**Background**

A purchasing body for technical colleges is tendering for a tabletop six-axis collaborative robot arm with a two-finger gripper and a bench stand. Students will work beside it without a fence, and college technicians will repair it. Including sales to small workshops, the maker plans 4,000 arms a year. It is a premium product: cost matters, but after safety and repair. The maker builds small robots. It can't cut precision gears or wind motors, and it assembles by hand.

**Goals**

- Payload 3 kg at the tool face, gripper included, with its centre up to 200 mm from the face.
- Reach 500 mm from the base axis with the tool pointing down, from bench top to shoulder height.
- Tool speed of at least 1.2 m/s at 500 mm.
- Repeatability of ±0.1 mm.
- A full turn either way at every joint, and endless turning at the tool.
- Gripper opening of at least 100 mm, with grip adjustable from 3 to 40 N. Work must stay gripped if power fails.
- If power fails at rest, the loaded tool sinks no more than 40 mm.
- A technician changes one joint on site with hand tools within an hour.

**Constraints**

- ISO 10218-1, with contact limits to ISO/TS 15066. The arm is to IP64.
- An existing control box supplies 48 V, 300 W at most, and an RS-485 bus through one cable.
- Tool face to ISO 9409-1-50-4-M6, with an eight-pin M8 socket giving 24 V, 0.6 A.
- The arm also fits existing machines: four M6 threads and two 5 mm pins on a 110 mm circle.
- Arm with cable under 12.5 kg, and everything under 30 kg.
- The stand takes at most 1,100 × 200 mm of bench, which may be drilled. It carries an upright for cameras, at least 400 mm above its bed.

**Design reasoning**

**What the load asks of each joint**

1. The worst pose is the arm straight and level, with the wrist turned so that the load lies farthest out. From the first wrist axis the load's centre is √(85.35² + 281.9²) = 295 mm away. From the elbow it is 508 mm, and from the shoulder 751 mm.
   - Shoulder: 3 × 9.81 × 0.751 = 22.1 N m, plus about 18 N m for the arm itself, so about 40.5 N m.
   - Elbow: 14.9 N m from the load, about 22 N m in all.
   - First wrist: 8.7 N m from the load, about 9.4 N m in all.

   The arm's own share rests on estimated link masses.

**A chain that reaches round itself**

2. The links are 243.55 and 213.2 mm, then an 85.35 mm wrist step and 81.9 mm to the tool face. A SCARA arm would be simpler, but it can't tilt the tool. The forearm steps back 93 mm beside the upper arm, so the two can fold to within 20° of each other. In one plane they would collide much sooner.

3. Three joint sizes serve six axes: 90 mm across for base and shoulder, 75 mm for the elbow, 65 mm for the wrists. One size throughout would save dies. But the large gear and motor weigh about 0.64 kg more than the small ones. Three of them at the forearm's end add 3 × 0.64 × 9.81 × 0.457 = 8.6 N m at the shoulder, and 49 N m is over its 45 N m rating. Six separate sizes would double the tooling.

**Torque without backlash**

4. Each joint has a bought strain wave gear of 101:1 with a crossed roller bearing, which carries the next link. A planetary gear with 3 arc minutes of play would let the tool move 0.66 mm at 751 mm, against the ±0.1 mm asked.

5. Bought frameless motors drive the gears. Steady torque is constant × current × 101 × 0.7:

| | Large | Medium | Small |
|---|---|---|---|
| Motor gives | 0.11 × 6 A: 47 N m | 0.11 × 3 A: 23 N m | 0.06 × 2.4 A: 10 N m |
| Gear rated | 52 N m | 31 N m | 10 N m |
| Load | 40.5 N m | 22 N m | 9.4 N m |

   Peak ratings are 56, 28 and 12 N m. Speed is 180°/s, and 360°/s in the wrists.

**Stopping when the power goes**

6. A plain disc brake would need a coil that pulls off the full clamp spring, 180 N in the large joint. Instead a sprung pin rises between the arms of a star on the motor shaft, and a small solenoid holds it down against 0.9 N. The star is clamped between bronze plates and slips in a hard stop. In the large joint it slips at 180 × 0.15 × 2 × 0.0113 × 101 = 62 N m or more, above the joint's peak. At a friction of 0.35 it slips at 144 N m, under the gear's momentary 191 N m.

7. The large and medium stars have four arms, so a joint drops at most 90°/101 = 0.9° before the pin catches it. The fast wrists have two arms, to give the pin time to rise, and drop up to 1.8°.

**Feeling a person**

8. One encoder reads the motor and another the output, through a thin tube up the hollow shaft. With the measured motor current, they show a contact. Two processors must both permit the brake's release. A torque sensor in each joint would feel lighter touches, but puts another flexing ring in the load path. We accept the coarser sensing. Beside people the controller therefore holds the speed to what measured contact forces allow, perhaps under 1.2 m/s.

**Wires through turning joints**

9. An outside hose would snag on people and limit the turns. Power and bus wires run through the shafts from board to board. At the shoulder and the first two wrist axes, an open loop in the next port shares the twist. The last joint has a slip ring. Most links unplug under a cap, the first inside the base and the last in the tool flange, so a joint comes out as a unit.

10. Moving seams have a PTFE ring pressed on by a rubber band, and each cap has a foam gasket. A 96 × 2 mm O-ring under the base's foot, inside the bolts, closes the gap that bare metal would leave there. The band also hides the radial seam screws.

**Holding the work**

11. The tool socket gives only electricity, so the gripper has a 24 V gear motor and an M6 lead screw. The screw locks itself, so the grip stays without power. At a thread friction of 0.15, 0.38 N m pulls about 600 N. With the fingers shut, the weakest place, that is 600 × 9.4 / (2 × 62) = 45 N a finger before link friction.

12. Each finger is a parallelogram with 62 mm links. Straight slides would need rails as wide as the opening. The price is that the tips draw back 34 mm as they open.

**A stand that can't rely on weight**

13. With the arm out sideways, a loose bed 160 mm wide would need some 20 kg of ballast, which breaks the 30 kg limit. So the bed is bolted to the bench by its lower slots. The box holds six slot nuts and 80 mm M8 studs, with nuts and broad washers, for a bench up to 50 mm thick: two in each outer slot beside the arm, and one in each beyond the post. In a hard stop the shoulder may pass 144 N m, and the arm's swing adds some 50 N m at the bench. Over the 140 mm from an outer slot to the bed's far edge that is about 1,400 N, or 700 N a stud, under a tenth of what makes an M8 stud yield. It is slotted aluminium profile, 1,000 × 160 × 40 mm, with a braced post.

**How the pieces are made**

- Housings: die-cast A380, since 24,000 a year pay for three dies. Slides form the hollows from mouth, cap and port, so these have draft, and the gear and motor seats are bored afterwards.
- Elbow bend: gravity die-cast A356 round a sand core, because its curved hollow can't be drawn on a slide.
- Base, arm tubes and tool flange: turned 6061-T6. At peak torque the tubes see only about 5 MPa at mid-length.
- Forearm root: twelve M2.5 screws and a bond. At the elbow's 28 N m the bond sees about 2.4 MPa, and about 7 MPa in a hard stop, where the brake may pass 80 N m before it slips.
- Output flanges and end plates: turned C45. Input shafts: turned and ground 42CrMo4.
- Caps: injection-moulded PC-ABS.
- Gripper shells: die-cast. Links: blanked sheet. Fingers: laser-cut plate.
- Bought: gears, motors, bearings, encoders, solenoids, slip ring, gear motor, O-ring, and the fittings for stand and bench.

**Order of assembly and service**

1. Bond the stator into the housing, and screw in the gear with shaft and rotor.
2. Fit spring, pin and brake, then press on the motor's encoder ring while the shaft's front end can still stand on an anvil.
3. Add the output flange, drive board and wire plate, and test the joint on the bench.
4. Lay the greased O-ring in the base's foot, bolt the base to the stand, then build outward joint by joint: seat the flange, tighten the radial screws, slip on the band.
5. Plug the wires, close the caps, and mount the gripper on its bracket.
6. To change a joint, open the caps, unplug, and undo its two seams. For the first joint, unbolt the base as well to reach the plug inside.

**Check against the brief**

- Payload 3 kg at 200 mm: not shown yet, and to be tested. On the estimated masses there is only about 5% to spare at the elbow and 6% at the first wrist, so the links must be weighed and the sums redone. If they fall short, those joints need stronger motors, and the wrist a stronger gear. Work in nearly shut fingers lies 240 mm out, so with a 0.7 kg gripper only about 2.2 kg of it can be carried.
- Reach: missed higher up. With the tool pointing down it is 537 mm with the fingertips at the bench, but it falls under 500 mm once they are about 90 mm above it, and is 411 mm at shoulder height. The wrist must stay 335 mm above the fingertips, which uses up the arm's length. At shoulder height 500 mm needs √(402² + 335²) = 523 mm of links, not 457, so the upper arm must grow by 70 mm. With some 4.4 kg of arm from the elbow outward, that adds (3 + 4.4) × 9.81 × 0.07 = 5.1 N m at the shoulder, and about 45.6 N m is over its 45 N m rating, so it needs a stronger motor. That motor, its housing and the longer arm's clearances are still to be worked out.
- Speed: met by the drives, 1.57 m/s at 500 mm, but beside people the contact limits may hold it under 1.2 m/s. In that case the buyer must say whether a slower arm will do, or the joints need torque sensors.
- Repeatability: to be tested. The 18-bit encoder resolves 0.012 mm at 500 mm.
- Full turns: missed at the elbow, which has ±160° before the wrist meets the shoulder. We ask the buyer whether that will do. The other joints have ±360° where bench, post and the arm itself leave room, and the tool is endless.
- Opening: met, 2 × 62 × sin 63° = 110 mm against 100 mm.
- Grip: missed at the 3 N end, because screw friction blurs the motor current. A strain gauge on one finger's driven link must measure it instead; on the finger itself the reading would change with the work's place along the pad. The gauge's amplifier and its wires past the moving link are still to be worked out. The 40 N end isn't certain either: the 45 N a finger leaves 5 N for friction in the links, which must be worked out. Both are to be tested.
- Grip without power: met by the self-locking screw, whose thread rises 1/(π × 5.35) = 0.06, well under its friction of 0.15.
- Sinking: 12 + 8 + 9 = 29 mm by geometry, but the caught star can slip further. At the lowest friction, and with no loss in the gear, the shoulder's fall of 40.5 × 0.0155 = 0.63 J slips it by 0.63/(62 − 40.5) = 0.029 rad, or 22 mm more. The elbow and first wrist can add about 14 mm each in the same way, which makes some 79 mm, well over the 40 mm. The gear's losses must be worked out, and the clamp springs strengthened if they don't save enough. Then it is to be tested.
- Joint change in an hour, IP64, ISO 10218-1 and contact limits: to be tested.
- Supply: designed for 48 V and 300 W, with the RS-485 bus in the same cable. The controller shares the power when several joints work hard.
- Tool and base interfaces: met. The tool face has four M6 threads and a 6 mm pin on a 50 mm circle, a 31.5 mm recess, and the eight-pin M8 socket for 24 V, 0.6 A. The base takes four M6 screws and two 5 mm pins on a 110 mm circle.
- Mass: not shown yet. By estimate it is 11 kg for the arm with cable, against 12.5 kg, and 27.4 kg in all, with 0.3 kg of bench fixings, against 30 kg. The longer arm and its motor will add to both, so they must be worked out again and weighed.
- Stand: met, 1,000 × 170 mm over the side stop's screw, of 1,100 × 200 mm allowed, with the post 490 mm above the bed, where 400 mm is asked. It must be bolted down, since a loose stand tips.
- Cost: not costed.

Other weak spots: freeing a brake by hand means taking a cap off. That is too slow for someone pinned by the arm, so each cap needs a sealed, recessed button over the solenoid's plunger; the arm must be held while it is pressed. Its guard is still to be worked out: a turn of the base can bring the first wrist's cap against the post, and a knock there must not free the brake. The post stands inside the arm's reach, so the controller fences it off in software. The gripper needs 2.8 s for its full stroke. The life of the twisting wires is untested.

Nobody may work beside the arm before the brake buttons are in, the bed is bolted to the bench, the speed limit and the software fence round the post are set, and the tests of sinking, ISO 10218-1 and contact limits are passed. Its release also waits for the longer upper arm with its stronger shoulder motor, the strain gauge, the other tests and the buyer's answers on the elbow and, if need be, the speed. The model that follows doesn't have the bench fixings, the brake buttons, the longer arm with its motor or the gauge yet.

design.py (build123d, millimetres) builds the pieces and their assembly, and ends with product, the parts list, where each made piece names the folder of its shop programs. Its other words: bodies: what moves as one, the first standing still; joins: how the copies of a body hold; joints: a tree, each at 0 in the pose drawn; stops: copies that meet at the end of a range; loops: pins that close a linkage; couples: gears, screws, belts and cables; followers: pushed along until they touch; springs: their two ends; order: each copy with the way it comes from, and how far; show: about six seconds of the product at work; stands: false if it is held, hung or bolted down; mounted: what a wall, door or bench holds; yearly: how many are made in a year; spec: the ratings, loads, sizes and flows of such a product; drives: what moves each axis; tools: tool points with their payload; harnesses: wires and cables with their ends, holds and runs, cut to length. Part 1 of 3:

FILE: design.py
"""Tabletop six-axis collaborative arm, 3 kg payload, 500 mm reach, with a two-finger gripper, on a profile stand."""

from collections import defaultdict
from dataclasses import dataclass, replace
from functools import cache
from math import asin, atan2, cos, degrees, hypot, radians, sin, sqrt, tan

from build123d import *


# ---------------------------------------------------------------- axes
SHOULDER_HEIGHT = 151.85
UPPER_ARM = 243.55
FOREARM = 213.2
ELBOW_STEP = 93
WRIST_STEP = 85.35
TOOL_LENGTH = 81.9
RATIO = 101  # 200 teeth on the fixed flexspline, 202 in the output ring

# ---------------------------------------------------------------- pose
SWING = 20  # arm plane, from -y toward +x
LIFT = 41  # upper arm above level
FOREARM_LIFT = 8
WRIST_LIFT = 0
TOOL_TURN = 5
LINK_ANGLE = 18  # finger links, from shut

# ---------------------------------------------------------------- screws
# In the arm and the gripper every screw, standoff and the tool socket goes in with sealing thread locker
PITCH = {2: 0.4, 2.5: 0.45, 3: 0.5, 4: 0.7, 6: 1.0, 8: 1.25}
CLEARANCE = {2: 2.4, 2.5: 2.9, 3: 3.4, 4: 4.5, 6: 6.6, 8: 9}
CAP_HEAD = {2: (3.8, 1.5), 2.5: (4.5, 2), 3: (5.5, 2.5), 6: (10, 5), 8: (13, 6)}  # ISO 4762: across, key
COUNTERBORE = {2: 4.3, 2.5: 5.5, 3: 6.5, 8: 15}  # DIN 974: the head has more room than the shank
BUTTON_HEAD = {2.5: (4.7, 1.4, 1.5), 3: (5.7, 1.65, 2), 4: (7.6, 2.2, 2.5), 6: (10.5, 3.3, 4), 8: (14, 4.4, 5)}  # ISO 7380
THIN_NUT = {4: (7, 2)}  # ISO 4035: across flats, high
SUNK_HEAD = {2.5: 4.7, 3: 5.6, 4: 7.5}  # DIN 965
DRILL_POINT = 0.3  # of the diameter

# ---------------------------------------------------------------- joint modules; under the skin
SEAM_GAP = 1  # from a housing's mouth to the next port
SLIDE_GAP = 0.3
BAND_DEPTH = 1.2
LAND, LAND_LEAD = 1.8, 0.3  # the machined track round each housing's mouth
SEAL_LIP, SEAL_PRESS, SEAL_FOOT = 0.6, 0.25, 1.5  # the slide ring's lip is stretched over the land, and the band presses it on
BAND_STRETCH, BUSH_SQUEEZE, WAVE_PRESS = 0.5, 0.25, 0.15  # bands, grommets and wave washers are drawn into what they press
FLANGE_INSET = 4
FLANGE_TOP = -0.5
HUB_TOP = 4
WAVE_FOOT = 5
CAM_PRESS, CAM_FLAT, CAM_PLAY = 0.015, 0.7, 0.05  # the wave generator's seat: r6 in H7, two flats, its room to the front bearing
SLIP = 0.015  # off the radius of a pilot
PRESS = 0.01  # on the diameter of a pressed seat
BOND = 0.025
LEAD_IN, WIRE_EDGE = 0.4, 0.3
WALL = 2.4
FLOOR = 6
STOCK = 0.3
DRAFT = 1
CORE_DRAFT = 1.5
POST_ANGLES = (60, 180, 300)  # from the port
BRAKE_ANGLE = 120
LEAD_ANGLE, LEAD_WAY, LEAD_REACH, LEAD_LUG = 240, 6.5, 5, 1  # the motor leads' channel, and the stator's lug in it
BOARD = 1.6
SHEET = 1.5
GASKET, GASKET_SET = 2, 1.3  # closed-cell foam
CAP_WALL = 2
CAP_BEAD = 2.8
GROMMET_HOLE, GROMMET_SLOT, GROMMET_SLIT = 8, 4, 0.2
KEYHOLE, KEYHOLE_THROAT, KEYHOLE_INSET, KEYHOLE_ANGLES = 4.8, 2.5, 2.7, (0, LEAD_ANGLE)  # in the drive board's edge
WIRE_BUSH = (0.5, 0.8, 4)  # wall, lip, length
PRELOAD_GAP, PLATE_PILOT = 0.7, 1
STAR_FOOT, STAR_HUB, STAR_ARM, STAR_CLEAR = 1, 3.5, (7, 2), 1.8  # arm at its root and tip; its tip from the pin's axis
FENCE_WALL, FENCES = 1.8, ((0, 5.5), (LEAD_ANGLE, 8))  # from post to post between the star and the wires: middle, height
BRAKE_PLATE, SHAFT_FLAT, CLIP_PLAY = 0.8, 0.5, 0.1
CLUTCH_SPRING, CLUTCH_SPRING_FREE = 4, 7  # the stack's tolerance of 0.3 is a tenth of its squeeze
PIN_D, PIN_LENGTH, PIN_HEAD, PIN_TOP, PIN_STROKE = 5, 13.5, (8.4, 2), 0.3, 2.5
PIN_POCKET, PIN_GUIDE, SPRING_HOLE = (9, 2.2), 12, (4.8, 16.5)  # across, deep; guide and hole from the pocket's floor
SPRING_D, SPRING_WIRE = 4.5, 0.3
SPRING_FOOT, SPRING_TOP = -PIN_POCKET[1] - SPRING_HOLE[1], PIN_TOP - PIN_LENGTH
SOLENOID_BUSH = (4, 4.5)  # thread, length
# Both encoders are nonius rings of 32 pole pairs on steel backs: 18 bits a turn, 0.012 mm at full reach.
# Their poles are 1.28 wide, so that a ring's field has fallen to 0.2% at the reader on the board's other face.
READER, READER_WIDE, READER_R, READER_GAP = 0.9, 5, 11.25, 0.4
TRACK_R, TRACK_DISC, MOTOR_HUB, OUTPUT_HUB, HUB_LIP = 15, 1.8, 3, 5, 0.5
RING_SCREW, RING_SCREW_Z, RING_SCREW_ANGLE, GUARD_FLAT = (2, 4), 3.5, 180, 0.25
SLIP_RING_FOOT, SLIP_RING_TOP = -5.5, 5.5


@dataclass(frozen=True)
class Bearing:
    name: str
    bore: float
    outside: float
    width: float
    split: float


@dataclass(frozen=True)
class Size:
    """One size of joint. z = 0 is the housing's mouth, +z runs to the cap, the port points along +x. What lies inside is"""

    name: str
    radius: float
    port_z: float
    neck: float  # from the axis to the next joint's mouth
    collar: float
    blend: float
    slant: float
    shoulder: float  # of the cap
    screw: float
    screws: int
    gear_screw: float
    flange_screw: float
    seam_screw: tuple  # thread, length, count
    gear: int  # catalogue size
    gear_r: float
    gear_h: float
    hub_r: float  # the output ring's pilot bore
    seal_r: float
    ring_thread: float
    race_r: float
    roller: float
    rim: float
    end_plate: float
    wave: float
    bearing: Bearing
    steady: Bearing  # between the shaft and the guard tube
    stator_r: float
    rotor_r: float
    stack: float
    winding: float
    shaft_bore: float
    guard: tuple  # outside, wall
    circlip: tuple  # DIN 471: thick, groove
    star_arms: int
    bare: float  # the width of board round each keyhole that has no parts and no copper
    grommet: float
    post_r: float
    standoffs: tuple  # under and over the wire plate
    solenoid: tuple  # across, long
    socket_r: float
    motor: tuple  # N m an amp, steady and peak amps; at full speed the three motors make 35, 35 and 38 V of the 48
    torque: tuple  # rated, peak; at their steady current and 70% efficiency the three motors give 47, 23 and 10
    speed: float

    flange_r = property(lambda s: s.radius - FLANGE_INSET)
    collar_r = property(lambda s: s.radius - BAND_DEPTH)
    flange_foot = property(lambda s: -SEAM_GAP - s.collar)
    pitch_r = property(lambda s: round(s.gear * 1.27, 1))
    cam_r = property(lambda s: s.bearing.bore / 2 + 1)
    gear_screw_r = property(lambda s: s.gear_r - s.screw - 0.5)
    flange_screw_r = property(lambda s: (s.hub_r + s.seal_r) / 2)
    seat = property(lambda s: s.gear_h + s.rim + s.end_plate)
    front_bearing = property(lambda s: HUB_TOP - s.bearing.width)
    rear_bearing = property(lambda s: s.seat - 2 - s.bearing.width)
    stator_foot = property(lambda s: s.seat + s.winding + 0.5)
    stator_top = property(lambda s: s.stator_foot + s.stack)
    deck = property(lambda s: s.stator_top + s.winding + 4)
    board_z = property(lambda s: s.deck + 13)
    board_r = property(lambda s: s.radius - 4.2)
    plate_z = property(lambda s: s.board_z + BOARD + s.standoffs[0])
    boss_z = property(lambda s: s.plate_z + SHEET + s.standoffs[1])
    top = property(lambda s: s.boss_z + 6.4)
    pin_r = property(lambda s: s.stator_r + 4)
    brake_d = property(lambda s: s.bearing.bore - 1)
    rotor_bore = property(lambda s: s.bearing.bore - 0.15)
    shaft_top = property(lambda s: s.board_z - 5)
    output_ring_z = property(lambda s: s.board_z + BOARD + READER + READER_GAP)
    guard_foot = property(lambda s: s.flange_foot + 1)
    guard_seat = property(lambda s: s.guard[0] - 0.5)
    guard_bore = property(lambda s: s.guard[0] - 2 * s.guard[1])
    guard_length = property(lambda s: round(s.output_ring_z + OUTPUT_HUB - s.guard_foot, 1))
    rim_z = property(lambda s: s.port_z + s.radius + 1.5 - s.radius * tan(radians(s.slant)))


MR128, MR117 = Bearing("MR128", 8, 12, 3.5, 9.5), Bearing("MR117", 7, 11, 3, 8.5)
LARGE = Size(
    "Large", radius=45, port_z=60, neck=60, collar=8.5, blend=5, slant=20, shoulder=10,
    screw=3, screws=12, gear_screw=30, flange_screw=12, seam_screw=(4, 10, 12),
    gear=20, gear_r=42, gear_h=20, hub_r=26.4, seal_r=31.8, ring_thread=7.5, race_r=33, roller=2.5, rim=3, end_plate=4, wave=8, bearing=Bearing("6804", 20, 32, 7, 23.8),
    stator_r=30, rotor_r=17.5, stack=20, winding=4.5, shaft_bore=15, guard=(10, 2), steady=MR128, motor=(0.11, 6, 8.2),
    circlip=(1.2, 18), star_arms=4, bare=8.2, grommet=2.3, post_r=37.5, standoffs=(17, 15), solenoid=(11, 20), socket_r=27, torque=(45, 56), speed=180)
MEDIUM = Size(
    "Medium", radius=37.5, port_z=50, neck=49, collar=6.5, blend=3.5, slant=18, shoulder=8,
    screw=3, screws=12, gear_screw=25, flange_screw=8, seam_screw=(3, 8, 8),
    gear=17, gear_r=35, gear_h=16, hub_r=18.8, seal_r=24.8, ring_thread=5.3, race_r=27, roller=1.8, rim=2, end_plate=4, wave=6, bearing=Bearing("6802", 15, 24, 5, 17.9),
    stator_r=24, rotor_r=14, stack=16, winding=4.5, shaft_bore=11, guard=(10, 2), steady=MR128, motor=(0.11, 3, 3.8),
    circlip=(1, 13.4), star_arms=4, bare=7.4, grommet=2.2, post_r=30.5, standoffs=(17, 10), solenoid=(11, 20), socket_r=23.5, torque=(23, 28), speed=180)
SMALL = Size(
    "Small", radius=32.5, port_z=42, neck=WRIST_STEP - 42, collar=5.5, blend=4, slant=15, shoulder=6,
    screw=2.5, screws=6, gear_screw=20, flange_screw=8, seam_screw=(2.5, 6, 6),
    gear=14, gear_r=30, gear_h=14, hub_r=15, seal_r=20.8, ring_thread=5.3, race_r=22.8, roller=1.8, rim=2, end_plate=3, wave=5, bearing=Bearing("6801", 12, 21, 5, 14.9),
    stator_r=19, rotor_r=10.5, stack=14, winding=3.5, shaft_bore=8.8, guard=(8, 1.5), steady=MR117, motor=(0.06, 2.4, 3),
    circlip=(1, 10.5), star_arms=2, bare=7.2, grommet=2, post_r=25.3, standoffs=(13, 7), solenoid=(10, 16), socket_r=20, torque=(10, 12), speed=360)

# ---------------------------------------------------------------- base, tubes, bend, tool end
BASE_R, BASE_FOOT, BASE_WAIST, BASE_ROOM, BASE_LEDGE = 64, 18, 74, 48, 16
BASE_MOUTH = SHOULDER_HEIGHT - LARGE.port_z
BASE_BOLT_R, BASE_PIN, BASE_PIN_HOLE = 55, 5, 5.1
FOOT_SEAL = (100, 2, 1.5)  # an O-ring in a step round the base's room: outside, cord, and its height when pressed
BOLT_ANGLES = (45, 135, 225, 315)
POCKET_FLOOR, POCKET_APEX, POCKET_ANGLE, POCKET_R = 20, 49.3, 70, 6.5
CABLE_Z, CABLE_D, GLAND_FACE = 10, 7, (18, BASE_R - 2)
BASE_GLAND = (12, 1.5, 8, 15)  # thread, pitch, its length, across flats
EARTH_AT, CLIP_AT, CLIP_REACH, CLIP_BORE, CLIP_WALL = (-43.7, 0), (43.7, 0), 9, 2.5, 1.2
UPPER_TUBE = (LARGE, MEDIUM, UPPER_ARM - LARGE.neck - MEDIUM.neck, 33, 28)  # ends, length, outside, bore
BEND_DROP, BEND_NECK, BEND_THROAT, BEND_WALL = ELBOW_STEP - MEDIUM.port_z, 47, 2.5, 4
FOREARM_ROOT = replace(SMALL, seam_screw=(2.5, 6, 12))
FOREARM_TUBE = (FOREARM_ROOT, SMALL, FOREARM - BEND_NECK - SMALL.neck, 27, 24)
TOOL_FACE = SMALL.port_z - TOOL_LENGTH
TOOL_R, TOOL_BOLT_R, TOOL_RECESS, TOOL_PIN, TOOL_SINK = 31.5, 25, 31.5, 6, 7  # ISO 9409-1-50-4-M6
TOOL_LEDGE, TOOL_BOARD_R, TOOL_BOARD_SCREW_R, TOOL_BOARD_ANGLES = -24.5, 26.3, 23.2, (0, 180, 270)
SOCKET_Z, PLUG_TAIL = -13, (0, 16, 15.5)  # M8 tool socket
TOOL_NETS = ("AI2", "AI3", "DI1", "DI0", "+24V", "DO1", "DO0", "GND")
TOOL_SOCKETS = {"J1": ((0, -15.5), 180), "J2": ((0, 10), 0)}

# ---------------------------------------------------------------- gripper: x across, y from the tool face to the tips, z through
GRIP_X = 28
GRIP_SIDE = [(GRIP_X, 8, 6), (GRIP_X, 91, 20), (37, 105, 14), (37, 130, 22), (20, 146, 24)]
GRIP_HALF, GRIP_WALL, GRIP_MOUTH, GRIP_CHEEK = 19, 3, 110, 14
BRACKET, BRACKET_X, LUG_LENGTH, LUG_SCREW = 3, GRIP_X, 29, (22, 10)
GRIP_FOOT, SADDLE, BRACKET_CORNER = 8.5, 21, 4  # the shells' milled end stands on the bracket's saddle
SPIGOT, TOOL_PIN_HOLE = 3, (TOOL_PIN + 0.03, 4.5)  # ISO 9409-1-50-4-M6: in the flange's recess, and blind over its pin
FOOT_DOWEL, FOOT_DOWEL_HOLE, FOOT_DOWELS = (3, 8), (3.03, 4.5), ((7, 8), (-7, 8))  # pressed into the saddle, they enter the back shell at x, z
SHELL_SCREWS = [(side * x, y) for x, y in ((17.5, 27), (13.5, 38)) for side in (1, -1)]
SHIELD, HEAD_SEAM = (22.5, 34), 109  # the seam round the screws: radius, y; the one across the head
NOSE_Y, NOSE_SPACER, VENT, VENT_BACK = 140, 4.5, 2.5, 16  # the screw between the inner links; the hole beside the cable
GRIP_CABLE_Y, GRIP_CABLE_D, GRIP_GLAND = 64, 4.2, (8, 1, 4.5, 11)
OUTER_PIVOT, INNER_PIVOT = (17.2, 122), (7.7, 138.5)
KNUCKLE = (OUTER_PIVOT[0] - INNER_PIVOT[0], OUTER_PIVOT[1] - INNER_PIVOT[1])
LINK, LINK_OPEN, LINK_PLATE, LINK_PIN, LINK_PLAY = 62, 63, 3, 4, 0.03
OUTER_GAP, INNER_GAP, FINGER = 9.5, 6.1, 12
OUTER_LINK = [(-4.5, -6, 4), (10.5, -6, 8), (10.5, LINK + 1, 3), (3, LINK + 6, 4), (-4.5, LINK + 6, 4)]
FINGER_SIDE = [(-5, -2, 4), (5.5, -21.5, 4), (14.5, -21.5, 4), (14.5, -10, 5), (7.4, 16, 10), (7.4, 53, 2), (2.4, 53, 1), (2.4, 22, 3), (-5, 12, 4)]
OUTER_SPACER, INNER_SPACER = (14, 10, 46), (8, 8, 36)  # wide, from, to
PAD = (16, 30, 10)
LEVER, LEVER_PIN = 11, 3
BLOCK_Y, BLOCK_LENGTH, BLOCK_WIDTH, BLOCK_SCREW, MOTOR_SCREW_X, MOTOR_SCREW_Z = 88, 20, 30, 8, 9, 16
MOTOR_PILOT, MOTOR_NOSE, MOTOR_SHAFT, SET_SCREW_Z = 13, 1.5, 10.5, 8.5
THRUST_D, THRUST_HIGH, THRUST_WASHER, THRUST_SHIM, SCREW_WAY = 12, 4.5, 1.3, 0.2, 7  # a thrust bearing F6-12M on each side of the lead screw's collar
LEAD_COLLAR, LEAD_THREAD = (MOTOR_NOSE + THRUST_HIGH, 13), (19.5, 45)
THRUST_TOP = LEAD_COLLAR[1] + THRUST_SHIM + THRUST_HIGH
CROSSHEAD, CROSSHEAD_ENDS, CROSSHEAD_SLOT = (22, 18), (-7.5, 5.5), (6.5, LEVER_PIN + 0.06)
BLADE, GUIDE, GUIDE_Y = (3.4, 32), (3.5, 2.3), (107, 134)  # the crosshead's blades; the groove for them in each cheek, and its ends
GRIP_BOARD, GRIP_BOARD_AT, GRIP_BOARD_HOLES = (47, 43), (0, 64.5, 13.2), ((20, 18), (-20, -18))
GEARMOTOR_NETS = ("M1", "M2", "+3V3", "GND", "ENC_A", "ENC_B")
GRIP_SOCKETS = {"J1": ((16, -13), 0), "J2": ((-17, -6), 0)}
GRIP_BOARD_BOSSES = [(-x, GRIP_BOARD_AT[1] + y, GRIP_BOARD_AT[2]) for x, y in GRIP_BOARD_HOLES]

# ---------------------------------------------------------------- stand: slotted profile, 40 grid, slot 8
GRID, SLOT, SLOT_LIP, SLOT_DEPTH, CORE_HOLE = 40, 8.2, 4.5, 12.2, 6.8
BED_LENGTH, BED_END, BED_CELLS = 1000, 110, 4
PLATE, PLATE_THICK, PLATE_SCREW, PLATE_RECESS = 160, 20, (66, 60), (68, 12, 5)
BED_STOP, BED_STOP_X = (44, 20), 68
POST_X, STRUT_Y, POST_LENGTH, STRUT_LENGTH = -396, -40, 490, 490
HINGE_X, HINGE_REACH, FITTING_WALL = -720, 34, 5
EDGE_BREAK = 0.3  # round the sawn ends of the profiles and the plate, which are drawn square
NUT_FOOT, PLATE_WALL = 11.5, 9
GUSSET = 180
GUSSET_SCREWS = (30, 90, 150)
HINGE_LOW = (HINGE_X, GRID + HINGE_REACH)
HINGE_HIGH = (POST_X - GRID / 2 - HINGE_REACH, GRID + POST_LENGTH - GRID / 2)
HINGE_SPAN = hypot(HINGE_HIGH[0] - HINGE_LOW[0], HINGE_HIGH[1] - HINGE_LOW[1])
STRUT_LEAN = degrees(atan2(HINGE_HIGH[0] - HINGE_LOW[0], HINGE_HIGH[1] - HINGE_LOW[1]) - asin((GRID / 2 + HINGE_REACH) / HINGE_SPAN))
STRUT_HINGE = sqrt(HINGE_SPAN**2 - (GRID / 2 + HINGE_REACH) ** 2) - HINGE_REACH

ON_FLOOR = (Align.CENTER, Align.CENTER, Align.MIN)
FLIP = Rot(180, 0, 0)


# ================================================================ sketches and patterns
def slope(angle):
    return tan(radians(angle))


def polar(r, angle, z=0):
    return (r * cos(radians(angle)), r * sin(radians(angle)), z)


def spaced(count):
    return [(k + 0.5) * 360 / count for k in range(count)]


def circle_of(r, angles, z=0):
    return [Rot(0, 0, a) * Pos(r, 0, z) for a in angles]


def outline(corners, plane=Plane.XY):
    """A polygon; a corner's third number is its radius."""
    with BuildSketch(plane) as sketch:
        Polygon(*[c[:2] for c in corners], align=None)
        for x, y, r in (c for c in corners if len(c) == 3):
            fillet(sketch.vertices().sort_by_distance((x, y, 0))[0], r)
    return sketch.sketch


def turned(outside, inside=None):
    """The half section of a round piece, from its outside and its bore as (r, z), both rising."""
    inside = inside or [(0, outside[0][1]), (0, outside[-1][1])]
    return outline([*outside, *inside[::-1]], Plane.XZ)


def ring(outer, inner, foot, top):
    return turned([(outer, foot), (outer, top)], [(inner, foot), (inner, top)])


def hole_tool(steps):
    """A stepped hole that runs down from z = 0, as (diameter, depth)."""
    with BuildPart() as tool:
        revolve(turned([(d / 2, -depth) for d, depth in steps[::-1]]), Axis.Z)
    return tool.part


def tap_drill(d):
    return round(d - PITCH[d], 2)


def drill_depth(d, thread):
    return thread + 2 * PITCH[d]


def tapped(d, thread, above=0):
    core, deep = tap_drill(d), drill_depth(d, thread)
    return hole_tool([(d, -above), (d, thread), (core, thread), (core, deep), (0.02, deep + DRILL_POINT * core)])


def reamed(d, depth):
    return hole_tool([(d, 0), (d, depth), (d - 0.2, depth), (d - 0.2, depth + 1), (0.02, depth + 1 + DRILL_POINT * (d - 0.2))])


def counterbored(d, depth, sunk=None, head=None):
    head, sunk = head or COUNTERBORE[d], sunk or d + 0.2
    return hole_tool([(head, 0), (head, sunk), (CLEARANCE[d], sunk), (CLEARANCE[d], depth)])


def countersunk(d, depth):
    head, hole = SUNK_HEAD[d], d + 0.2
    return hole_tool([(head + 1, -0.5), (hole, (head - hole) / 2), (hole, depth)])


def port(s):
    """From a housing to the seam at its port."""
    return Pos(s.neck, 0, s.port_z) * Rot(0, 90, 0)


def seam_places(s, r):
    """The ring of radial screws under a band, each with z pointing outward."""
    return [place * Rot(0, 90, 0) for place in circle_of(r, spaced(s.seam_screw[2]), -SEAM_GAP - s.collar / 2)]


def rim_plane(s, lift=0):
    return Plane(Pos(0, 0, s.rim_z) * Rot(0, -s.slant, 0)).offset(lift)


def socket_bore(s):
    return [(s.flange_r - 1.5, s.flange_foot), (s.flange_r, s.flange_foot), (s.flange_r, -SEAM_GAP - LEAD_IN), (s.flange_r + LEAD_IN, -SEAM_GAP)]


@cache
def socket_cut(s):
    """What is machined off a cast port: the bore for a flange or tube, the band's seat and the screw holes."""
    with BuildPart() as cut:
        revolve(turned([*socket_bore(s)[1:], (s.flange_r + LEAD_IN, 0)]), Axis.Z)
        revolve(ring(s.radius + 2, s.collar_r, s.flange_foot, 0), Axis.Z)
        with Locations(*seam_places(s, s.collar_r)):
            add(countersunk(s.seam_screw[0], FLANGE_INSET))
    return cut.part


# ================================================================ joint module: made pieces
@cache
def housing_skin(s):
    with BuildPart() as skin:
        with Locations((0, 0, -20)):
            Cylinder(s.radius, s.top + 50, align=ON_FLOOR, rotation=(0, 0, 180))
        with BuildSketch(Plane((0, 0, s.port_z), x_dir=(0, 0, 1), z_dir=(1, 0, 0))):
            Circle(s.radius - 0.3)
        extrude(amount=s.neck + 20)
        fillet([e for e in skin.edges() if e.geom_type not in (GeomType.LINE, GeomType.CIRCLE)], s.blend)
        split(bisect_by=Plane.XY)
        split(bisect_by=Plane.YZ.offset(s.neck - SEAM_GAP), keep=Keep.BOTTOM)
        split(bisect_by=rim_plane(s), keep=Keep.BOTTOM)
    return skin.part


def rib(angle, inner, outer, width, top, foot):
    with BuildPart() as part:
        with BuildSketch(Plane.XY.offset(foot)):
            with Locations(*circle_of((inner + outer) / 2, [angle])):
                SlotCenterToCenter(outer - inner, width + 2 * (top - foot) * slope(DRAFT))
        extrude(amount=top - foot, taper=DRAFT)
    return part.part


@cache
def housing_cores(s):
    """The hollows as cast: from the mouth, from the cap and from the port."""
    floor, motor_r = s.seat + FLOOR, s.stator_r + WALL
    wall_at = lambda z: s.radius - WALL - (s.port_z + s.radius - z) * slope(DRAFT)
    with BuildPart() as cap_side:
        revolve(outline([(0, s.deck), (motor_r, s.deck), (motor_r + (s.deck - floor) * slope(DRAFT), floor, 1),
                         (wall_at(floor), floor, 0.8), (wall_at(s.top), s.top), (0, s.top)], Plane.XZ), Axis.Z)
        for angle in POST_ANGLES:
            add(rib(angle, s.stator_r, s.radius, s.screw + 3, s.board_z + STOCK, floor), mode=Mode.SUBTRACT)
        star_room = s.pin_r - STAR_CLEAR + 1
        for angle, high in FENCES:
            fence, fence_top = star_room + FENCE_WALL, s.deck + high
            revolve(outline([(s.stator_r, floor - 1), (fence + (fence_top - floor + 1) * slope(DRAFT), floor - 1), (fence, fence_top, 0.8), (s.stator_r, fence_top)],
                            Plane.XZ.rotated((0, 0, angle - POST_ANGLES[0]))), Axis.Z, 2 * POST_ANGLES[0], mode=Mode.SUBTRACT)
        revolve(turned([(star_room, s.deck), (star_room + 15 * slope(DRAFT), s.deck + 15)]), Axis.Z)
        add(rib(BRAKE_ANGLE, s.stator_r + 1, s.pin_r, PIN_D + 3.2, s.deck - PIN_POCKET[1] + STOCK, floor), mode=Mode.SUBTRACT)
    with BuildPart() as mouth_side:
        steps, foot = [], 0
        for r, top, *corner in ((s.gear_r - STOCK, s.seat - STOCK, 0.6), (s.stator_r - STOCK, s.stator_top - STOCK),
                                (s.stator_r - 1.1, s.deck - 2.5, 1), (s.brake_d / 2 + STAR_HUB + 1, s.deck)):
            steps += [(r, foot), (r - (top - foot) * slope(DRAFT), top, *corner)]
            foot = top
        revolve(turned(steps), Axis.Z)
        add(rib(LEAD_ANGLE, s.stator_r - LEAD_REACH, s.stator_r + LEAD_REACH, LEAD_WAY, s.deck - 2.5, s.seat - 1))  # the leads go in ahead of the stator
        add(cap_side.part, mode=Mode.SUBTRACT)
    with BuildPart() as port_side:
        ledge, throat = s.flange_foot + STOCK, s.flange_r - 1.5
        with Locations(port(s)):
            add(hole_tool([(2 * (s.flange_r - STOCK), SEAM_GAP), (2 * (s.flange_r - 2 * STOCK), -ledge),
                           (2 * throat, -ledge), (2 * (throat - (s.neck + ledge) * slope(DRAFT)), s.neck)]))
        revolve(turned([(s.radius, 0), (s.radius, floor + 1.7), (wall_at(floor + 2), floor + 2), (wall_at(s.top), s.top)]), Axis.Z, mode=Mode.SUBTRACT)
    return mouth_side.part, cap_side.part, port_side.part


def make_housing(s):
    with BuildPart() as housing:
        add(housing_skin(s))
        for core in housing_cores(s):
            add(core, mode=Mode.SUBTRACT)
        revolve(turned([(s.gear_r + LEAD_IN, 0), (s.gear_r, LEAD_IN), (s.gear_r, s.seat), (s.stator_r + LEAD_IN, s.seat),
                        (s.stator_r, s.seat + LEAD_IN), (s.stator_r, s.stator_top)]), Axis.Z, mode=Mode.SUBTRACT)
        revolve(turned([(s.radius + 1, 0), (s.radius + 1, LAND)], [(s.collar_r - LAND_LEAD, 0), (s.collar_r, LAND_LEAD), (s.collar_r, LAND)]), Axis.Z, mode=Mode.SUBTRACT)
        with Locations(port(s)):
            add(socket_cut(s), mode=Mode.SUBTRACT)
        with Locations(*circle_of(s.gear_screw_r, spaced(s.screws), s.seat)):
            Cylinder(s.screw / 2, FLOOR + 1.5, align=ON_FLOOR, mode=Mode.SUBTRACT)
        with Locations((0, 0, s.board_z)):
            Cylinder(s.board_r + 0.6, 1, align=ON_FLOOR, mode=Mode.SUBTRACT)
        with Locations(*circle_of(s.post_r, POST_ANGLES, s.board_z)):
            add(tapped(s.screw, 6), mode=Mode.SUBTRACT)
        with Locations(polar(s.pin_r, BRAKE_ANGLE, s.deck - PIN_POCKET[1])):
            add(hole_tool([(PIN_POCKET[0], -PIN_POCKET[1]), (PIN_POCKET[0], 0), (PIN_D + 0.6, 0), (PIN_D, 0.3), (PIN_D, PIN_GUIDE),
                           (SPRING_HOLE[0], PIN_GUIDE), SPRING_HOLE]), mode=Mode.SUBTRACT)
    return housing.part


def cap_dome(s, inset):
    foot = s.rim_z - s.radius * slope(s.slant) - 2
    r, top = s.radius - 0.2 - inset, s.top - inset
    return turned([(r, foot), (r - (top - foot) * slope(2), top - 1, s.shoulder - inset), (0.55 * s.radius, top, 60)], [(0, foot), (0, top)])


def cap_pockets(s, width, floor):
    with BuildPart() as pockets:
        with BuildSketch(Plane.XY.offset(floor)):
            with Locations(*circle_of(s.post_r + 6, POST_ANGLES)):
                SlotCenterToCenter(12, width)
        extrude(amount=10, taper=-4)
    return pockets.part


@cache
def cap_skin(s):
    with BuildPart() as bead:
        Cylinder(s.radius + 0.8, s.top + 10, align=ON_FLOOR)
        split(bisect_by=rim_plane(s, GASKET_SET + CAP_BEAD), keep=Keep.BOTTOM)
        fillet(bead.edges().filter_by(GeomType.ELLIPSE), 0.9)
    with BuildPart() as skin:
        revolve(cap_dome(s, 0), Axis.Z)
        add(cap_pockets(s, 2 * s.screw + 0.6, s.boss_z + CAP_WALL), mode=Mode.SUBTRACT)
        add(bead.part)
        split(bisect_by=rim_plane(s, GASKET_SET))
    return skin.part


@cache
def cap_room(s):
    with BuildPart() as room:
        revolve(cap_dome(s, CAP_WALL), Axis.Z)
        add(cap_pockets(s, 2 * s.screw + 3.4, s.boss_z), mode=Mode.SUBTRACT)
        with Locations(*circle_of(s.post_r, POST_ANGLES, s.boss_z)):
            Cylinder(CLEARANCE[s.screw] / 2, CAP_WALL, align=ON_FLOOR)
    return room.part


def make_cap(s):
    with BuildPart() as cap:
        add(cap_skin(s))
        add(cap_room(s), mode=Mode.SUBTRACT)
    return cap.part


def make_gasket(s):
    with BuildPart() as gasket:
        with BuildSketch():
            for r, mode in ((s.radius + 0.3, Mode.ADD), (s.radius - 2.9, Mode.SUBTRACT)):
                Ellipse(r / cos(radians(s.slant)), r, mode=mode)
        extrude(amount=GASKET)
    return gasket.part


def make_band(s):
    """It covers the seam's screws, and its stepped edge presses the slide ring's lip on the land."""
    bore, top = s.collar_r - BAND_STRETCH, LAND - SLIDE_GAP
    with BuildPart() as band:
        revolve(turned([(s.radius + 0.2, s.flange_foot, 0.5), (s.radius + 0.2, top, 0.5)],
                       [(bore, s.flange_foot), (bore, -SEAM_GAP), (bore + SEAL_LIP, -SEAM_GAP), (bore + SEAL_LIP, top)]), Axis.Z)
    return band.part


def slide_ring_profile(s):
    """Its foot lies in the seam's gap; its lip rubs on the housing's land, and seals the joint."""
    lip, foot, top = s.collar_r - SEAL_PRESS, s.collar_r - SEAL_FOOT, LAND - SLIDE_GAP
    return ([(lip + SEAL_LIP, -SEAM_GAP), (lip + SEAL_LIP, top)],
            [(foot, -SEAM_GAP), (foot, -SLIDE_GAP), (lip, -SLIDE_GAP), (lip, top - LAND_LEAD), (lip + LAND_LEAD / 2, top)])


def make_slide_ring(s):
    with BuildPart() as slide_ring:
        revolve(turned(*slide_ring_profile(s)), Axis.Z)
    return slide_ring.part


def flange_profile(s):
    r, hub, seat, guard, foot = s.flange_r - 2 * SLIP, s.hub_r - SLIP, s.bearing.outside / 2, s.guard_seat / 2, s.flange_foot
    way = s.guard_bore / 2
    outside = [(r - LEAD_IN, foot), (r, foot + LEAD_IN), (r, FLANGE_TOP), (hub, FLANGE_TOP), (hub, HUB_TOP - LEAD_IN), (hub - LEAD_IN, HUB_TOP)]
    inside = [(way + LEAD_IN, foot), (way, foot + LEAD_IN), (way, s.guard_foot), (guard, s.guard_foot), (guard, s.front_bearing - PRELOAD_GAP),
              (seat, s.front_bearing - PRELOAD_GAP), (seat, HUB_TOP - LEAD_IN), (seat + LEAD_IN, HUB_TOP)]
    return outside, inside


def seam_thread(s):
    return s.seam_screw[1] - (FLANGE_INSET - BAND_DEPTH) + 1.2


def make_output_flange(s):
    with BuildPart() as flange:
        revolve(turned(*flange_profile(s)), Axis.Z)
        with Locations(*[p * FLIP for p in circle_of(s.flange_screw_r, range(0, 360, 360 // s.screws), s.flange_foot)]):
            add(counterbored(s.screw, s.collar + 1), mode=Mode.SUBTRACT)
        with Locations(*seam_places(s, s.flange_r)):
            add(tapped(s.seam_screw[0], seam_thread(s)), mode=Mode.SUBTRACT)
    return flange.part


def end_plate_profile(s):
    """It is centred by its pilot in the gear's rim, and clears the housing. The bearing slips into it, and is bonded."""
    r, pilot, seat, foot, face = s.gear_r - 0.15, s.race_r + 1 - PRESS / 2, s.bearing.outside / 2 + PRESS, s.rear_bearing, s.gear_h + s.rim
    outside = [(seat + 2.2, foot), (seat + 2.2, face - PLATE_PILOT), (pilot - 0.3, face - PLATE_PILOT), (pilot, face - PLATE_PILOT + 0.3), (pilot, face),
               (r, face), (r, s.seat - LEAD_IN), (r - LEAD_IN, s.seat)]
    inside = [(seat + LEAD_IN, foot), (seat, foot + LEAD_IN), (seat, foot + s.bearing.width), (seat - 1.2, foot + s.bearing.width), (seat - 1.2, s.seat)]
    return outside, inside


def make_end_plate(s):
    with BuildPart() as plate:
        revolve(turned(*end_plate_profile(s)), Axis.Z)
        with Locations(*circle_of(s.gear_screw_r, spaced(s.screws))):
            Hole(CLEARANCE[s.screw] / 2)
    return plate.part


def shaft_seats(s):
    """What is ground: radius, from, to. The front journal, the cam's seat, the rear journal, and the seat of brake and encoder."""
    journal = (s.bearing.bore + PRESS) / 2
    return [(journal, s.front_bearing, HUB_TOP), (s.cam_r + CAM_PRESS, HUB_TOP, WAVE_FOOT + s.wave), (journal, s.rear_bearing, s.seat - 2.5),
            ((s.brake_d + PRESS) / 2, brake_stack(s)[0] - 0.6, s.shaft_top)]


def shaft_profile(s):
    (journal, *_), (cam, _, wave_top), (*_, journal_top), (brake, brake_foot, _) = shaft_seats(s)
    collar, rotor = s.bearing.bore / 2 + 2, s.rotor_bore / 2 - BOND
    outside = [(journal - LEAD_IN, s.front_bearing), (journal, s.front_bearing + LEAD_IN), (journal, HUB_TOP), (cam - 0.3, HUB_TOP), (cam, HUB_TOP + 0.3),
               (cam, wave_top), (collar, wave_top), (collar, s.rear_bearing - 0.8), (collar - 0.8, s.rear_bearing), (journal, s.rear_bearing),
               (journal, journal_top), (rotor, journal_top + 0.4), (rotor, brake_foot - 0.5), (brake, brake_foot), (brake, s.shaft_top - 0.3), (brake - 0.3, s.shaft_top)]
    return outside, [(s.shaft_bore / 2, s.front_bearing), (s.shaft_bore / 2, s.shaft_top)]


BRAKE_LAYERS = ("circlip", "brake plate", "brake wave washer", "brake plate", "brake star", "brake plate", "circlip")


def brake_stack(s):
    """Where each layer of the slip clutch begins."""
    thick = {"circlip": s.circlip[0], "brake plate": BRAKE_PLATE, "brake wave washer": CLUTCH_SPRING, "brake star": SHEET}
    under = [sum(thick[kind] for kind in BRAKE_LAYERS[:k]) for k in range(len(BRAKE_LAYERS))]
    return [s.deck + STAR_FOOT + z - under[BRAKE_LAYERS.index("brake star")] for z in under]


def shaft_grooves(s):
    """DIN 471 grooves: radius, from, to. The spring holds each clip on its outer flank, so that the play lies inside the stack."""
    (first, *_, last), (thick, groove) = brake_stack(s), s.circlip
    return [(groove / 2, first, first + thick + CLIP_PLAY), (groove / 2, last - CLIP_PLAY, last + thick)]


def shaft_flats(s):
    """The pairs of flats that drive the wave generator and the brake plates: distance from the axis, from, to."""
    return (s.cam_r - CAM_FLAT - PRESS, HUB_TOP, WAVE_FOOT + s.wave), (s.brake_d / 2 - SHAFT_FLAT - 0.05, brake_stack(s)[1] - 0.5, s.shaft_top)


def make_input_shaft(s):
    with BuildPart() as shaft:
        revolve(turned(*shaft_profile(s)), Axis.Z)
        for r, foot, top in shaft_grooves(s):
            revolve(ring(r + 2, r, foot, top), Axis.Z, mode=Mode.SUBTRACT)
        for flat, foot, top in shaft_flats(s):
            with Locations(*circle_of(flat + 1, (0, 180), foot)):
                Box(2, s.brake_d, top - foot, align=ON_FLOOR, mode=Mode.SUBTRACT)
    return shaft.part


def make_brake_plate(s):
    with BuildSketch() as hole:
        Circle(s.brake_d / 2 + 0.05)
        Rectangle(s.brake_d - 2 * SHAFT_FLAT, 2 * s.brake_d, mode=Mode.INTERSECT)
    with BuildPart() as plate:
        with BuildSketch():
            Circle(s.brake_d / 2 + STAR_HUB)
            add(hole.sketch, mode=Mode.SUBTRACT)
        extrude(amount=BRAKE_PLATE)
    return plate.part


def guard_profile(s):
    """Its foot is pressed into the output flange; its neck runs in the steady bearing and carries the output encoder's ring."""
    r, foot, neck, way, top = s.guard[0] / 2, s.guard_seat / 2 + 1.5 * PRESS, s.steady.bore / 2 - PRESS, s.guard_bore / 2, s.guard_length
    low, high = s.front_bearing - s.guard_foot, s.shaft_top - 0.5 - s.guard_foot
    outside = [(foot - 0.3, 0), (foot, 0.6), (foot, low), (r, low), (r, high), (neck, high), (neck, top - 0.3), (neck - 0.2, top)]
    return outside, [(way + WIRE_EDGE, 0), (way, WIRE_EDGE), (way, top - WIRE_EDGE), (way + WIRE_EDGE, top)]


def guard_flat(s):
    """The flat for the ring's set screw: distance from the axis, and where it begins."""
    return s.steady.bore / 2 - GUARD_FLAT, s.guard_length - OUTPUT_HUB + TRACK_DISC


def make_guard_tube(s):
    flat, foot = guard_flat(s)
    with BuildPart() as tube:
        revolve(turned(*guard_profile(s)), Axis.Z)
        with Locations((flat + 1, 0, foot)):
            Box(2, s.guard[0], OUTPUT_HUB, align=ON_FLOOR, mode=Mode.SUBTRACT)
    return tube.part


def make_brake_star(s):
    """Light, tapered arms: they spring when the pin stops them, at full speed with 1100 MPa at most against a yield of 1400.
    The wrists turn twice as fast and have two, so that the pin has 4 ms to rise between them."""
    hub, tip, (root, end) = s.brake_d / 2 + STAR_HUB, s.pin_r - STAR_CLEAR, STAR_ARM
    arm = outline([(hub - 2, -root / 2), (tip, -end / 2, 0.8), (tip, end / 2, 0.8), (hub - 2, root / 2)])
    with BuildPart() as star:
        with BuildSketch() as sketch:
            Circle(hub)
            with PolarLocations(0, s.star_arms):
                add(arm)
            fillet([v for v in sketch.vertices() if hypot(v.X, v.Y) < hub + 0.1], 3)
            Circle(s.brake_d / 2 + 0.1, mode=Mode.SUBTRACT)
        extrude(amount=SHEET)
    return star.part


def make_brake_pin():
    with BuildPart() as pin:
        revolve(turned(pin_profile()), Axis.Z)
    return pin.part


def pin_profile():
    """z = 0 is the housing's deck. The housing alone guides it; the solenoid's plunger only bears on its flat head."""
    r, head, neck = PIN_D / 2 - 0.025, PIN_HEAD[0] / 2, PIN_TOP - PIN_HEAD[1]
    return [(r - 0.2, SPRING_TOP), (r, SPRING_TOP + 0.4), (r, neck - 0.3), (r + 0.3, neck), (head, neck), (head, PIN_TOP - 0.3), (head - 0.3, PIN_TOP)]


def make_brake_spring():
    with BuildPart() as spring:
        revolve(ring(SPRING_D / 2, SPRING_D / 2 - SPRING_WIRE, 0, SPRING_TOP - SPRING_FOOT), Axis.Z)
    return spring.part


def make_wire_plate(s):
    arms = [*((s.post_r, a) for a in POST_ANGLES), (s.pin_r, BRAKE_ANGLE)]
    hub = s.socket_r - 7
    with BuildPart() as plate:
        with BuildSketch() as sketch:
            Circle(hub)
            for r, angle in arms:
                with Locations(*circle_of(r / 2, [angle])):
                    SlotCenterToCenter(r, 7)
            fillet([v for v in sketch.vertices() if hypot(v.X, v.Y) < hub + 0.1 and abs(v.Y) > 0.1], 2)
            Circle(GROMMET_HOLE / 2, mode=Mode.SUBTRACT)
            with Locations((hub, 0)):  # the wires leave sideways when the board is changed
                Rectangle(2 * hub, GROMMET_SLOT, mode=Mode.SUBTRACT)
            with Locations(*circle_of(s.post_r, POST_ANGLES)):
                Circle(CLEARANCE[s.screw] / 2, mode=Mode.SUBTRACT)
            with Locations(polar(s.pin_r, BRAKE_ANGLE)):
                Circle(s.solenoid[0] / 2)
                Circle(CLEARANCE[SOLENOID_BUSH[0]] / 2 - 0.1, mode=Mode.SUBTRACT)
        extrude(amount=SHEET)
    return plate.part


def board_sockets(s):
    """Radius and angle of each socket on a drive board."""
    r = s.socket_r
    return {"J1": (r, -23), "J2": (r, 272), "J3": (r, 23), "J4": (r - 1, 86), "J5": (max(r - 3.5, TRACK_R + 3.5), LEAD_ANGLE - 3), "J6": (r, 203), "J7": (r, 155)}


def keyhole_places(s, z):
    """For the wires from the port and for the motor leads. x, and with it a grommet's slit, points away from the throat."""
    return [place * Rot(0, 0, 180) for place in circle_of(s.board_r - KEYHOLE_INSET, KEYHOLE_ANGLES, z)]


def make_drive_board(s):
    with BuildPart() as board:
        with BuildSketch():
            Circle(s.board_r)
            Circle(s.steady.bore / 2 + 0.8, mode=Mode.SUBTRACT)
            with Locations(*keyhole_places(s, 0)):
                Circle(KEYHOLE / 2, mode=Mode.SUBTRACT)
                Rectangle(KEYHOLE, KEYHOLE_THROAT, align=(Align.MAX, Align.CENTER), mode=Mode.SUBTRACT)
            with Locations(*circle_of(s.pin_r + 8, [BRAKE_ANGLE])):
                SlotCenterToCenter(16, s.solenoid[0] + 1.5, mode=Mode.SUBTRACT)
            with Locations(*circle_of(s.post_r, POST_ANGLES)):
                Circle(s.screw / 2 + 0.1, mode=Mode.SUBTRACT)
        extrude(amount=BOARD)
    return board.part


# ================================================================ joint module: bought pieces
def raceway(s, side):
    r, z, half = s.race_r + 0.3 * side, s.gear_h - 5, s.roller - 0.3
    return [(r, z - half), (s.race_r + s.roller * side, z), (r, z + half)]


def make_gear_outer_ring(s):
    r, seal = s.gear_r - SLIP, s.seal_r + 3
    with BuildPart() as outer:
        revolve(turned([(r, 0.5), (r, s.gear_h)], [(seal, 0.5), (seal, 3.5), (s.race_r + 0.3, 3.5), *raceway(s, 1), (s.race_r + 0.3, s.gear_h)]), Axis.Z)
        with Locations(*[p * FLIP for p in circle_of(s.gear_screw_r, spaced(s.screws), 0.5)]):
            add(counterbored(s.screw, s.gear_h, head=CAP_HEAD[s.screw][0] + 0.3), mode=Mode.SUBTRACT)
    return outer.part


def make_crossed_rollers(s):
    with BuildPart() as rollers:
        with BuildSketch(Plane.XZ):
            with Locations((s.race_r, s.gear_h - 5)):
                RegularPolygon(s.roller - 0.02, 4)
        revolve(axis=Axis.Z)
    return rollers.part


def make_gear_seal(s):
    """Its lip is drawn free, into the ring that it presses on"""
    r = s.seal_r
    with BuildPart() as seal:
        revolve(outline([(r + 0.6, 0.5), (r + 3, 0.5), (r + 3, 3.5), (r + 2.2, 3.5), (r + 2.2, 1.3), (r + 1.2, 1.3), (r + 0.4, 3.2), (r - 0.4, 3)], Plane.XZ), Axis.Z)
    return seal.part


def make_toothed_ring(s):
    top, teeth, relief, web, wave_top = s.gear_h - 0.5, s.pitch_r + 0.3, s.pitch_r + 1, WAVE_FOOT - 0.5, WAVE_FOOT + s.wave
    with BuildPart() as toothed:
        revolve(turned([(s.seal_r, FLANGE_TOP), (s.seal_r, 4), (s.race_r - 0.3, 4), *raceway(s, -1), (s.race_r - 0.3, top)],
                       [(s.hub_r + 0.5, FLANGE_TOP), (s.hub_r, 0), (s.hub_r, web), (teeth, web), (teeth, wave_top), (relief, wave_top), (relief, top)]), Axis.Z)
        with Locations(*[p * FLIP for p in circle_of(s.flange_screw_r, range(0, 360, 360 // s.screws), FLANGE_TOP)]):
            add(hole_tool([(s.screw, 0), (s.screw, s.ring_thread)]), mode=Mode.SUBTRACT)
    return toothed.part


def make_flexspline(s):
    r, cup = s.gear_r - SLIP, s.pitch_r
    with BuildPart() as flexspline:
        revolve(turned([(cup + 0.2, WAVE_FOOT), (cup + 0.2, s.gear_h), (r, s.gear_h), (r, s.gear_h + s.rim)],
                       [(cup - 0.2, WAVE_FOOT), (cup - 0.2, s.gear_h + 0.4), (s.race_r + 1, s.gear_h + 0.4), (s.race_r + 1, s.gear_h + s.rim)]), Axis.Z)
        with Locations(*circle_of(s.gear_screw_r, spaced(s.screws))):
            Hole(CLEARANCE[s.screw] / 2)
    return flexspline.part


def make_wave_generator(s):
    """The elliptical cam in its thin ball bearing. Two flats drive it, and its hub is shut in between the shaft's collar and the front bearing."""
    r, hub = s.pitch_r - 0.25, s.bearing.split / 2
    with BuildPart() as generator:
        with BuildSketch(Plane.XY.offset(WAVE_FOOT)):
            Ellipse(r, 0.98 * r)
        extrude(amount=s.wave)
        revolve(turned([(hub, HUB_TOP + CAM_PLAY), (hub + 0.5, WAVE_FOOT)]), Axis.Z)
        with BuildSketch():
            Circle(s.cam_r)
            Rectangle(2 * (s.cam_r - CAM_FLAT), 2 * r, mode=Mode.INTERSECT)
        extrude(amount=s.gear_h, mode=Mode.SUBTRACT)
        for z in (WAVE_FOOT, WAVE_FOOT + s.wave - 1):
            revolve(ring(0.92 * r, 0.76 * r, z, z + 1), Axis.Z, mode=Mode.SUBTRACT)
    return generator.part


def make_stator(s):
    """Its leads leave by a moulded lug, which runs up the housing's channel and clocks it."""
    r, coil, bore = s.stator_r - BOND, s.stator_r - 1.8, s.rotor_r + 0.5
    with BuildPart() as stator:
        revolve(turned([(coil, -s.winding, 1), (coil, 0), (r, 0), (r, s.stack), (coil, s.stack), (coil, s.stack + s.winding, 0.5)],
                       [(bore + 0.8, -s.winding, 1), (bore + 0.8, 0), (bore, 0), (bore, s.stack), (bore + 0.8, s.stack), (bore + 0.8, s.stack + s.winding, 1)]), Axis.Z)
        with PolarLocations(bore, 18):
            Box(1.4, 1, s.stack, align=ON_FLOOR, mode=Mode.SUBTRACT)
        with Locations(*circle_of(s.stator_r + LEAD_LUG, [LEAD_ANGLE], s.stack + 0.5)):
            Box(LEAD_LUG + 3, LEAD_WAY - 0.4, s.winding - 1.2, align=(Align.MAX, Align.CENTER, Align.MIN))
    return stator.part


def make_rotor(s):
    """Its sleeve stops on the inner ring of the rear bearing."""
    sleeve, foot = s.bearing.split / 2 - 0.2, s.rear_bearing + s.bearing.width - s.stator_foot
    with BuildPart() as rotor:
        revolve(turned([(sleeve, foot), (sleeve, 0), (s.rotor_r, 0), (s.rotor_r, s.stack)], [(s.rotor_bore / 2, foot), (s.rotor_bore / 2, s.stack)]), Axis.Z)
        with PolarLocations(s.rotor_r, 16):
            Box(3, 0.6, s.stack, align=ON_FLOOR, mode=Mode.SUBTRACT)
    return rotor.part


def make_washer(bore, outside, thick):
    with BuildPart() as washer:
        revolve(ring(outside / 2, bore / 2, 0, thick), Axis.Z)
    return washer.part


def make_inner_ring(b):
    return make_washer(b.bore, b.split, b.width)


def make_outer_ring(b):
    with BuildPart() as outer:
        revolve(ring(b.outside / 2, b.split / 2 + 0.25, 0, b.width), Axis.Z)
        chamfer(outer.edges().filter_by(GeomType.CIRCLE).group_by(SortBy.RADIUS)[-1], 0.3)
    return outer.part


def make_wave_washer(bore, outside, gap):
    with BuildPart() as washer:
        revolve(ring(outside / 2, bore / 2, -WAVE_PRESS, gap + WAVE_PRESS), Axis.Z)
    return washer.part


def make_brake_washer(s):
    """A crest-to-crest wave spring of three turns with flat ends, at its working height. The turns are drawn without their waves"""
    r, turns = s.brake_d / 2, 3
    with BuildPart() as spring:
        add(make_wave_washer(2 * r + 1, 2 * r + 6, CLUTCH_SPRING))
        with BuildSketch(Plane.XZ):
            with Locations(*[(r + 3, (k + 0.5) * CLUTCH_SPRING / turns) for k in range(turns)]):
                Rectangle(3.6, 0.9)
        revolve(axis=Axis.Z, mode=Mode.SUBTRACT)
    return spring.part


def make_preload_washer(s):
    return make_wave_washer(s.bearing.outside - 4, s.bearing.outside - 0.4, PRELOAD_GAP)


def make_motor_ring(s):
    """z = 0 is the shaft's end, on which its lip stops. Over the lip the steady bearing is bonded in."""
    bore, lip, seat, face = s.brake_d / 2, s.steady.split / 2 + 0.3, s.steady.outside / 2 + PRESS, s.board_z - READER - READER_GAP - s.shaft_top
    with BuildPart() as magnet:
        revolve(turned([(bore + 2, -MOTOR_HUB), (bore + 2, face - TRACK_DISC), (TRACK_R, face - TRACK_DISC), (TRACK_R, face)],
                       [(bore + 0.3, -MOTOR_HUB), (bore, 0.3 - MOTOR_HUB), (bore, 0), (lip, 0), (lip, HUB_LIP), (seat, HUB_LIP), (seat, face)]), Axis.Z)
    return magnet.part


def ring_screw_place(s):
    return Pos(guard_flat(s)[0] + RING_SCREW[1], 0, RING_SCREW_Z) * Rot(0, 90, 0)

def make_output_ring(s):
    """Its lip stops on the guard tube's end, and sets the reader's gap. The flat turns it, so its set screw takes only 0.05 N m."""
    bore, lip, top = s.steady.bore / 2, s.guard_bore / 2 + WIRE_EDGE, OUTPUT_HUB + HUB_LIP
    with BuildPart() as magnet:
        revolve(turned([(TRACK_R, 0), (TRACK_R, TRACK_DISC), (bore + RING_SCREW[1], TRACK_DISC), (bore + RING_SCREW[1], top)],
                       [(bore, 0), (bore, OUTPUT_HUB), (lip, OUTPUT_HUB), (lip + WIRE_EDGE, top)]), Axis.Z)
        with Locations(ring_screw_place(s)):
            Hole(RING_SCREW[0] / 2, RING_SCREW[1] + 1)
    return magnet.part


def make_reader():
    with BuildPart() as reader:
        Box(READER_WIDE, READER_WIDE, READER, align=ON_FLOOR)
    return reader.part


def make_circlip(s):
    r = shaft_grooves(s)[0][0]
    with BuildPart() as clip:
        with BuildSketch():
            with Locations((-0.3, 0)):
                Circle(r + 1.8)
            with Locations((r + 1.5, 2), (r + 1.5, -2)):
                Circle(1.6)
                Circle(0.7, mode=Mode.SUBTRACT)
            Circle(r, mode=Mode.SUBTRACT)
            with Locations((r, 0)):
                Rectangle(8, 1.2, mode=Mode.SUBTRACT)
        extrude(amount=s.circlip[0])
    return clip.part


def make_solenoid(s):
    """It hangs from the wire plate by its threaded bush."""
    (d, length), (bush, high) = s.solenoid, SOLENOID_BUSH
    with BuildPart() as solenoid:
        revolve(turned([(d / 2, 0), (d / 2, length), (bush / 2, length), (bush / 2, length + high)],
                       [(1.05, 0), (1.05, 2), (1.7, 2), (2.55, 3.9), (2.55, 10 + PIN_STROKE), (1.05, 10 + PIN_STROKE), (1.05, length + high)]), Axis.Z)
    return solenoid.part


def make_plunger(s):
    """Its rod pushes the pin. With the cap off, a finger on its tail frees the brake."""
    rod, tail = s.deck + PIN_TOP - s.plate_z + s.solenoid[1], s.solenoid[1] + SOLENOID_BUSH[1] + 1.5
    with BuildPart() as plunger:
        revolve(turned([(1, rod, 0.4), (1, 2), (1.6, 2), (2.5, 4), (2.5, 10), (1, 10), (1, tail, 0.4)]), Axis.Z)
    return plunger.part


def make_standoff(d, length):
    with BuildPart() as standoff:
        with BuildSketch():
            RegularPolygon(d / 2 + 1, 6, major_radius=False, rotation=30)
        extrude(amount=length)
        with Locations((0, 0, -6)):
            Cylinder(d / 2, 6, align=ON_FLOOR)
        with Locations((0, 0, length)):
            Hole(d / 2, 5.5)
    return standoff.part


def make_grommet(bore, hole, wall):
    """Slit, so that a finished harness is laid in from the side; its hole squeezes it shut."""
    r, lip, top = hole / 2 + BUSH_SQUEEZE, hole / 2 + 1.3, wall + 2
    with BuildPart() as grommet:
        revolve(turned([(hole / 2, -1.2), (r + 0.4, 0), (r, 0), (r, wall), (lip, wall), (lip, wall + 1), (bore / 2 + 1.5, top)],
                       [(bore / 2, -1.2), (bore / 2, top - 0.8), (bore / 2 + 0.6, top)]), Axis.Z)
        with Locations((lip, 0)):
            Box(2 * lip, GROMMET_SLIT, 3 * top, mode=Mode.SUBTRACT)
    return grommet.part


def make_wire_bush(s):
    """It lines the flange's mouth, where the wires bend away from the axis."""
    r, (wall, lip, length) = s.guard_bore / 2, WIRE_BUSH
    with BuildPart() as bush:
        revolve(turned([(r + 1.2, -lip, 0.3), (r + 1.2, 0), (r + 3 * PRESS, 0), (r + 3 * PRESS, length - LEAD_IN), (r - 0.2, length)],
                       [(r - wall, -lip, 1), (r - wall, length)]), Axis.Z)
    return bush.part


def make_gland(bore, d, pitch, length, flats):
    """A cable gland, from the face that it seals on: thread, body, and the cap nut that closes its claws on the jacket."""
    with BuildPart() as gland:
        revolve(turned([(d / 2, -length), (d / 2, 0.35 * flats), (0.48 * flats, 0.35 * flats), (0.48 * flats, 1.15 * flats, 0.18 * flats)],
                       [(bore / 2, -length), (bore / 2, 1.15 * flats)]), Axis.Z)
        for foot, high in ((0, 0.25 * flats), (0.35 * flats, 0.5 * flats)):
            with BuildSketch(Plane.XY.offset(foot)):
                RegularPolygon(flats / 2, 6, major_radius=False)
                Circle(bore / 2, mode=Mode.SUBTRACT)
            extrude(amount=high)
    return gland.part


def make_cable_clip():
    r = CLIP_BORE / 2 + CLIP_WALL
    with BuildPart() as clip:
        with BuildSketch(Plane.XZ):
            with Locations((-CLIP_REACH, 0)):
                Rectangle(CLIP_REACH + 3.5, 2 * CLIP_WALL, align=(Align.MIN, Align.MIN))
            with Locations((-CLIP_REACH, r)):
                Circle(r)
                Circle(r - CLIP_WALL, mode=Mode.SUBTRACT)
        extrude(amount=3.5, both=True)
        Hole(CLEARANCE[3] / 2)
    return clip.part


def make_slip_ring_stator():
    r = GROMMET_HOLE / 2 - BOND
    with BuildPart() as stator:
        revolve(turned([(r, SLIP_RING_FOOT), (r, SHEET), (6, SHEET), (6, SHEET + 1), (r, SHEET + 1), (r, SLIP_RING_TOP)],
                       [(2.05, SLIP_RING_FOOT), (2.05, 2), (0, 2), (0, SLIP_RING_TOP)]), Axis.Z)
    return stator.part


def make_slip_ring_rotor():
    with BuildPart() as rotor:
        revolve(turned([(2, SLIP_RING_FOOT - 7), (2, 1.9)]), Axis.Z)
    return rotor.part


def make_slip_ring_sleeve():
    """Lets the guard tube turn the rotor without side load, and pulls out with it."""
    with BuildPart() as sleeve:
        revolve(ring(SMALL.guard_bore / 2 + 0.05, 1.85, SLIP_RING_FOOT - 7, SLIP_RING_FOOT - 1), Axis.Z)
    return sleeve.part


def shank(d, length):
    return [(0.38 * d, -length), (d / 2, 0.12 * d - length)]


def make_screw(section, key, depth):
    with BuildPart() as screw:
        revolve(turned(section), Axis.Z)
        with BuildSketch(Plane.XY.offset(section[-1][1])):
            RegularPolygon(key / 2, 6, major_radius=False)
        extrude(amount=-depth, mode=Mode.SUBTRACT)
    return screw.part


def make_cap_screw(d, length):
    head, key = CAP_HEAD[d]
    return make_screw([*shank(d, length), (d / 2, 0), (head / 2, 0), (head / 2, 0.9 * d), (0.45 * head, d)], key, 0.55 * d)


def make_button_screw(d, length):
    head, high, key = BUTTON_HEAD[d]
    return make_screw([*shank(d, length), (d / 2, 0), (head / 2, 0), (head / 2, 0.15 * high), (0.455 * head, 0.45 * high), (0.24 * head, high)], key, 0.7 * high)


def make_sunk_screw(d, length):
    head = SUNK_HEAD[d]
    return make_screw([*shank(d, length), (d / 2, (d - head) / 2), (head / 2 - 0.1, -0.1)], 0.65 * d, 0.45 * d)


def make_set_screw(d, length):
    return make_screw([*shank(d, length), (d / 2, 0)], d / 2, 0.4 * length)


def make_thin_nut(d):
    flats, high = THIN_NUT[d]
    with BuildPart() as nut:
        with BuildSketch():
            RegularPolygon(flats / 2, 6, major_radius=False)
        extrude(amount=high)
        Hole(d / 2)
    return nut.part
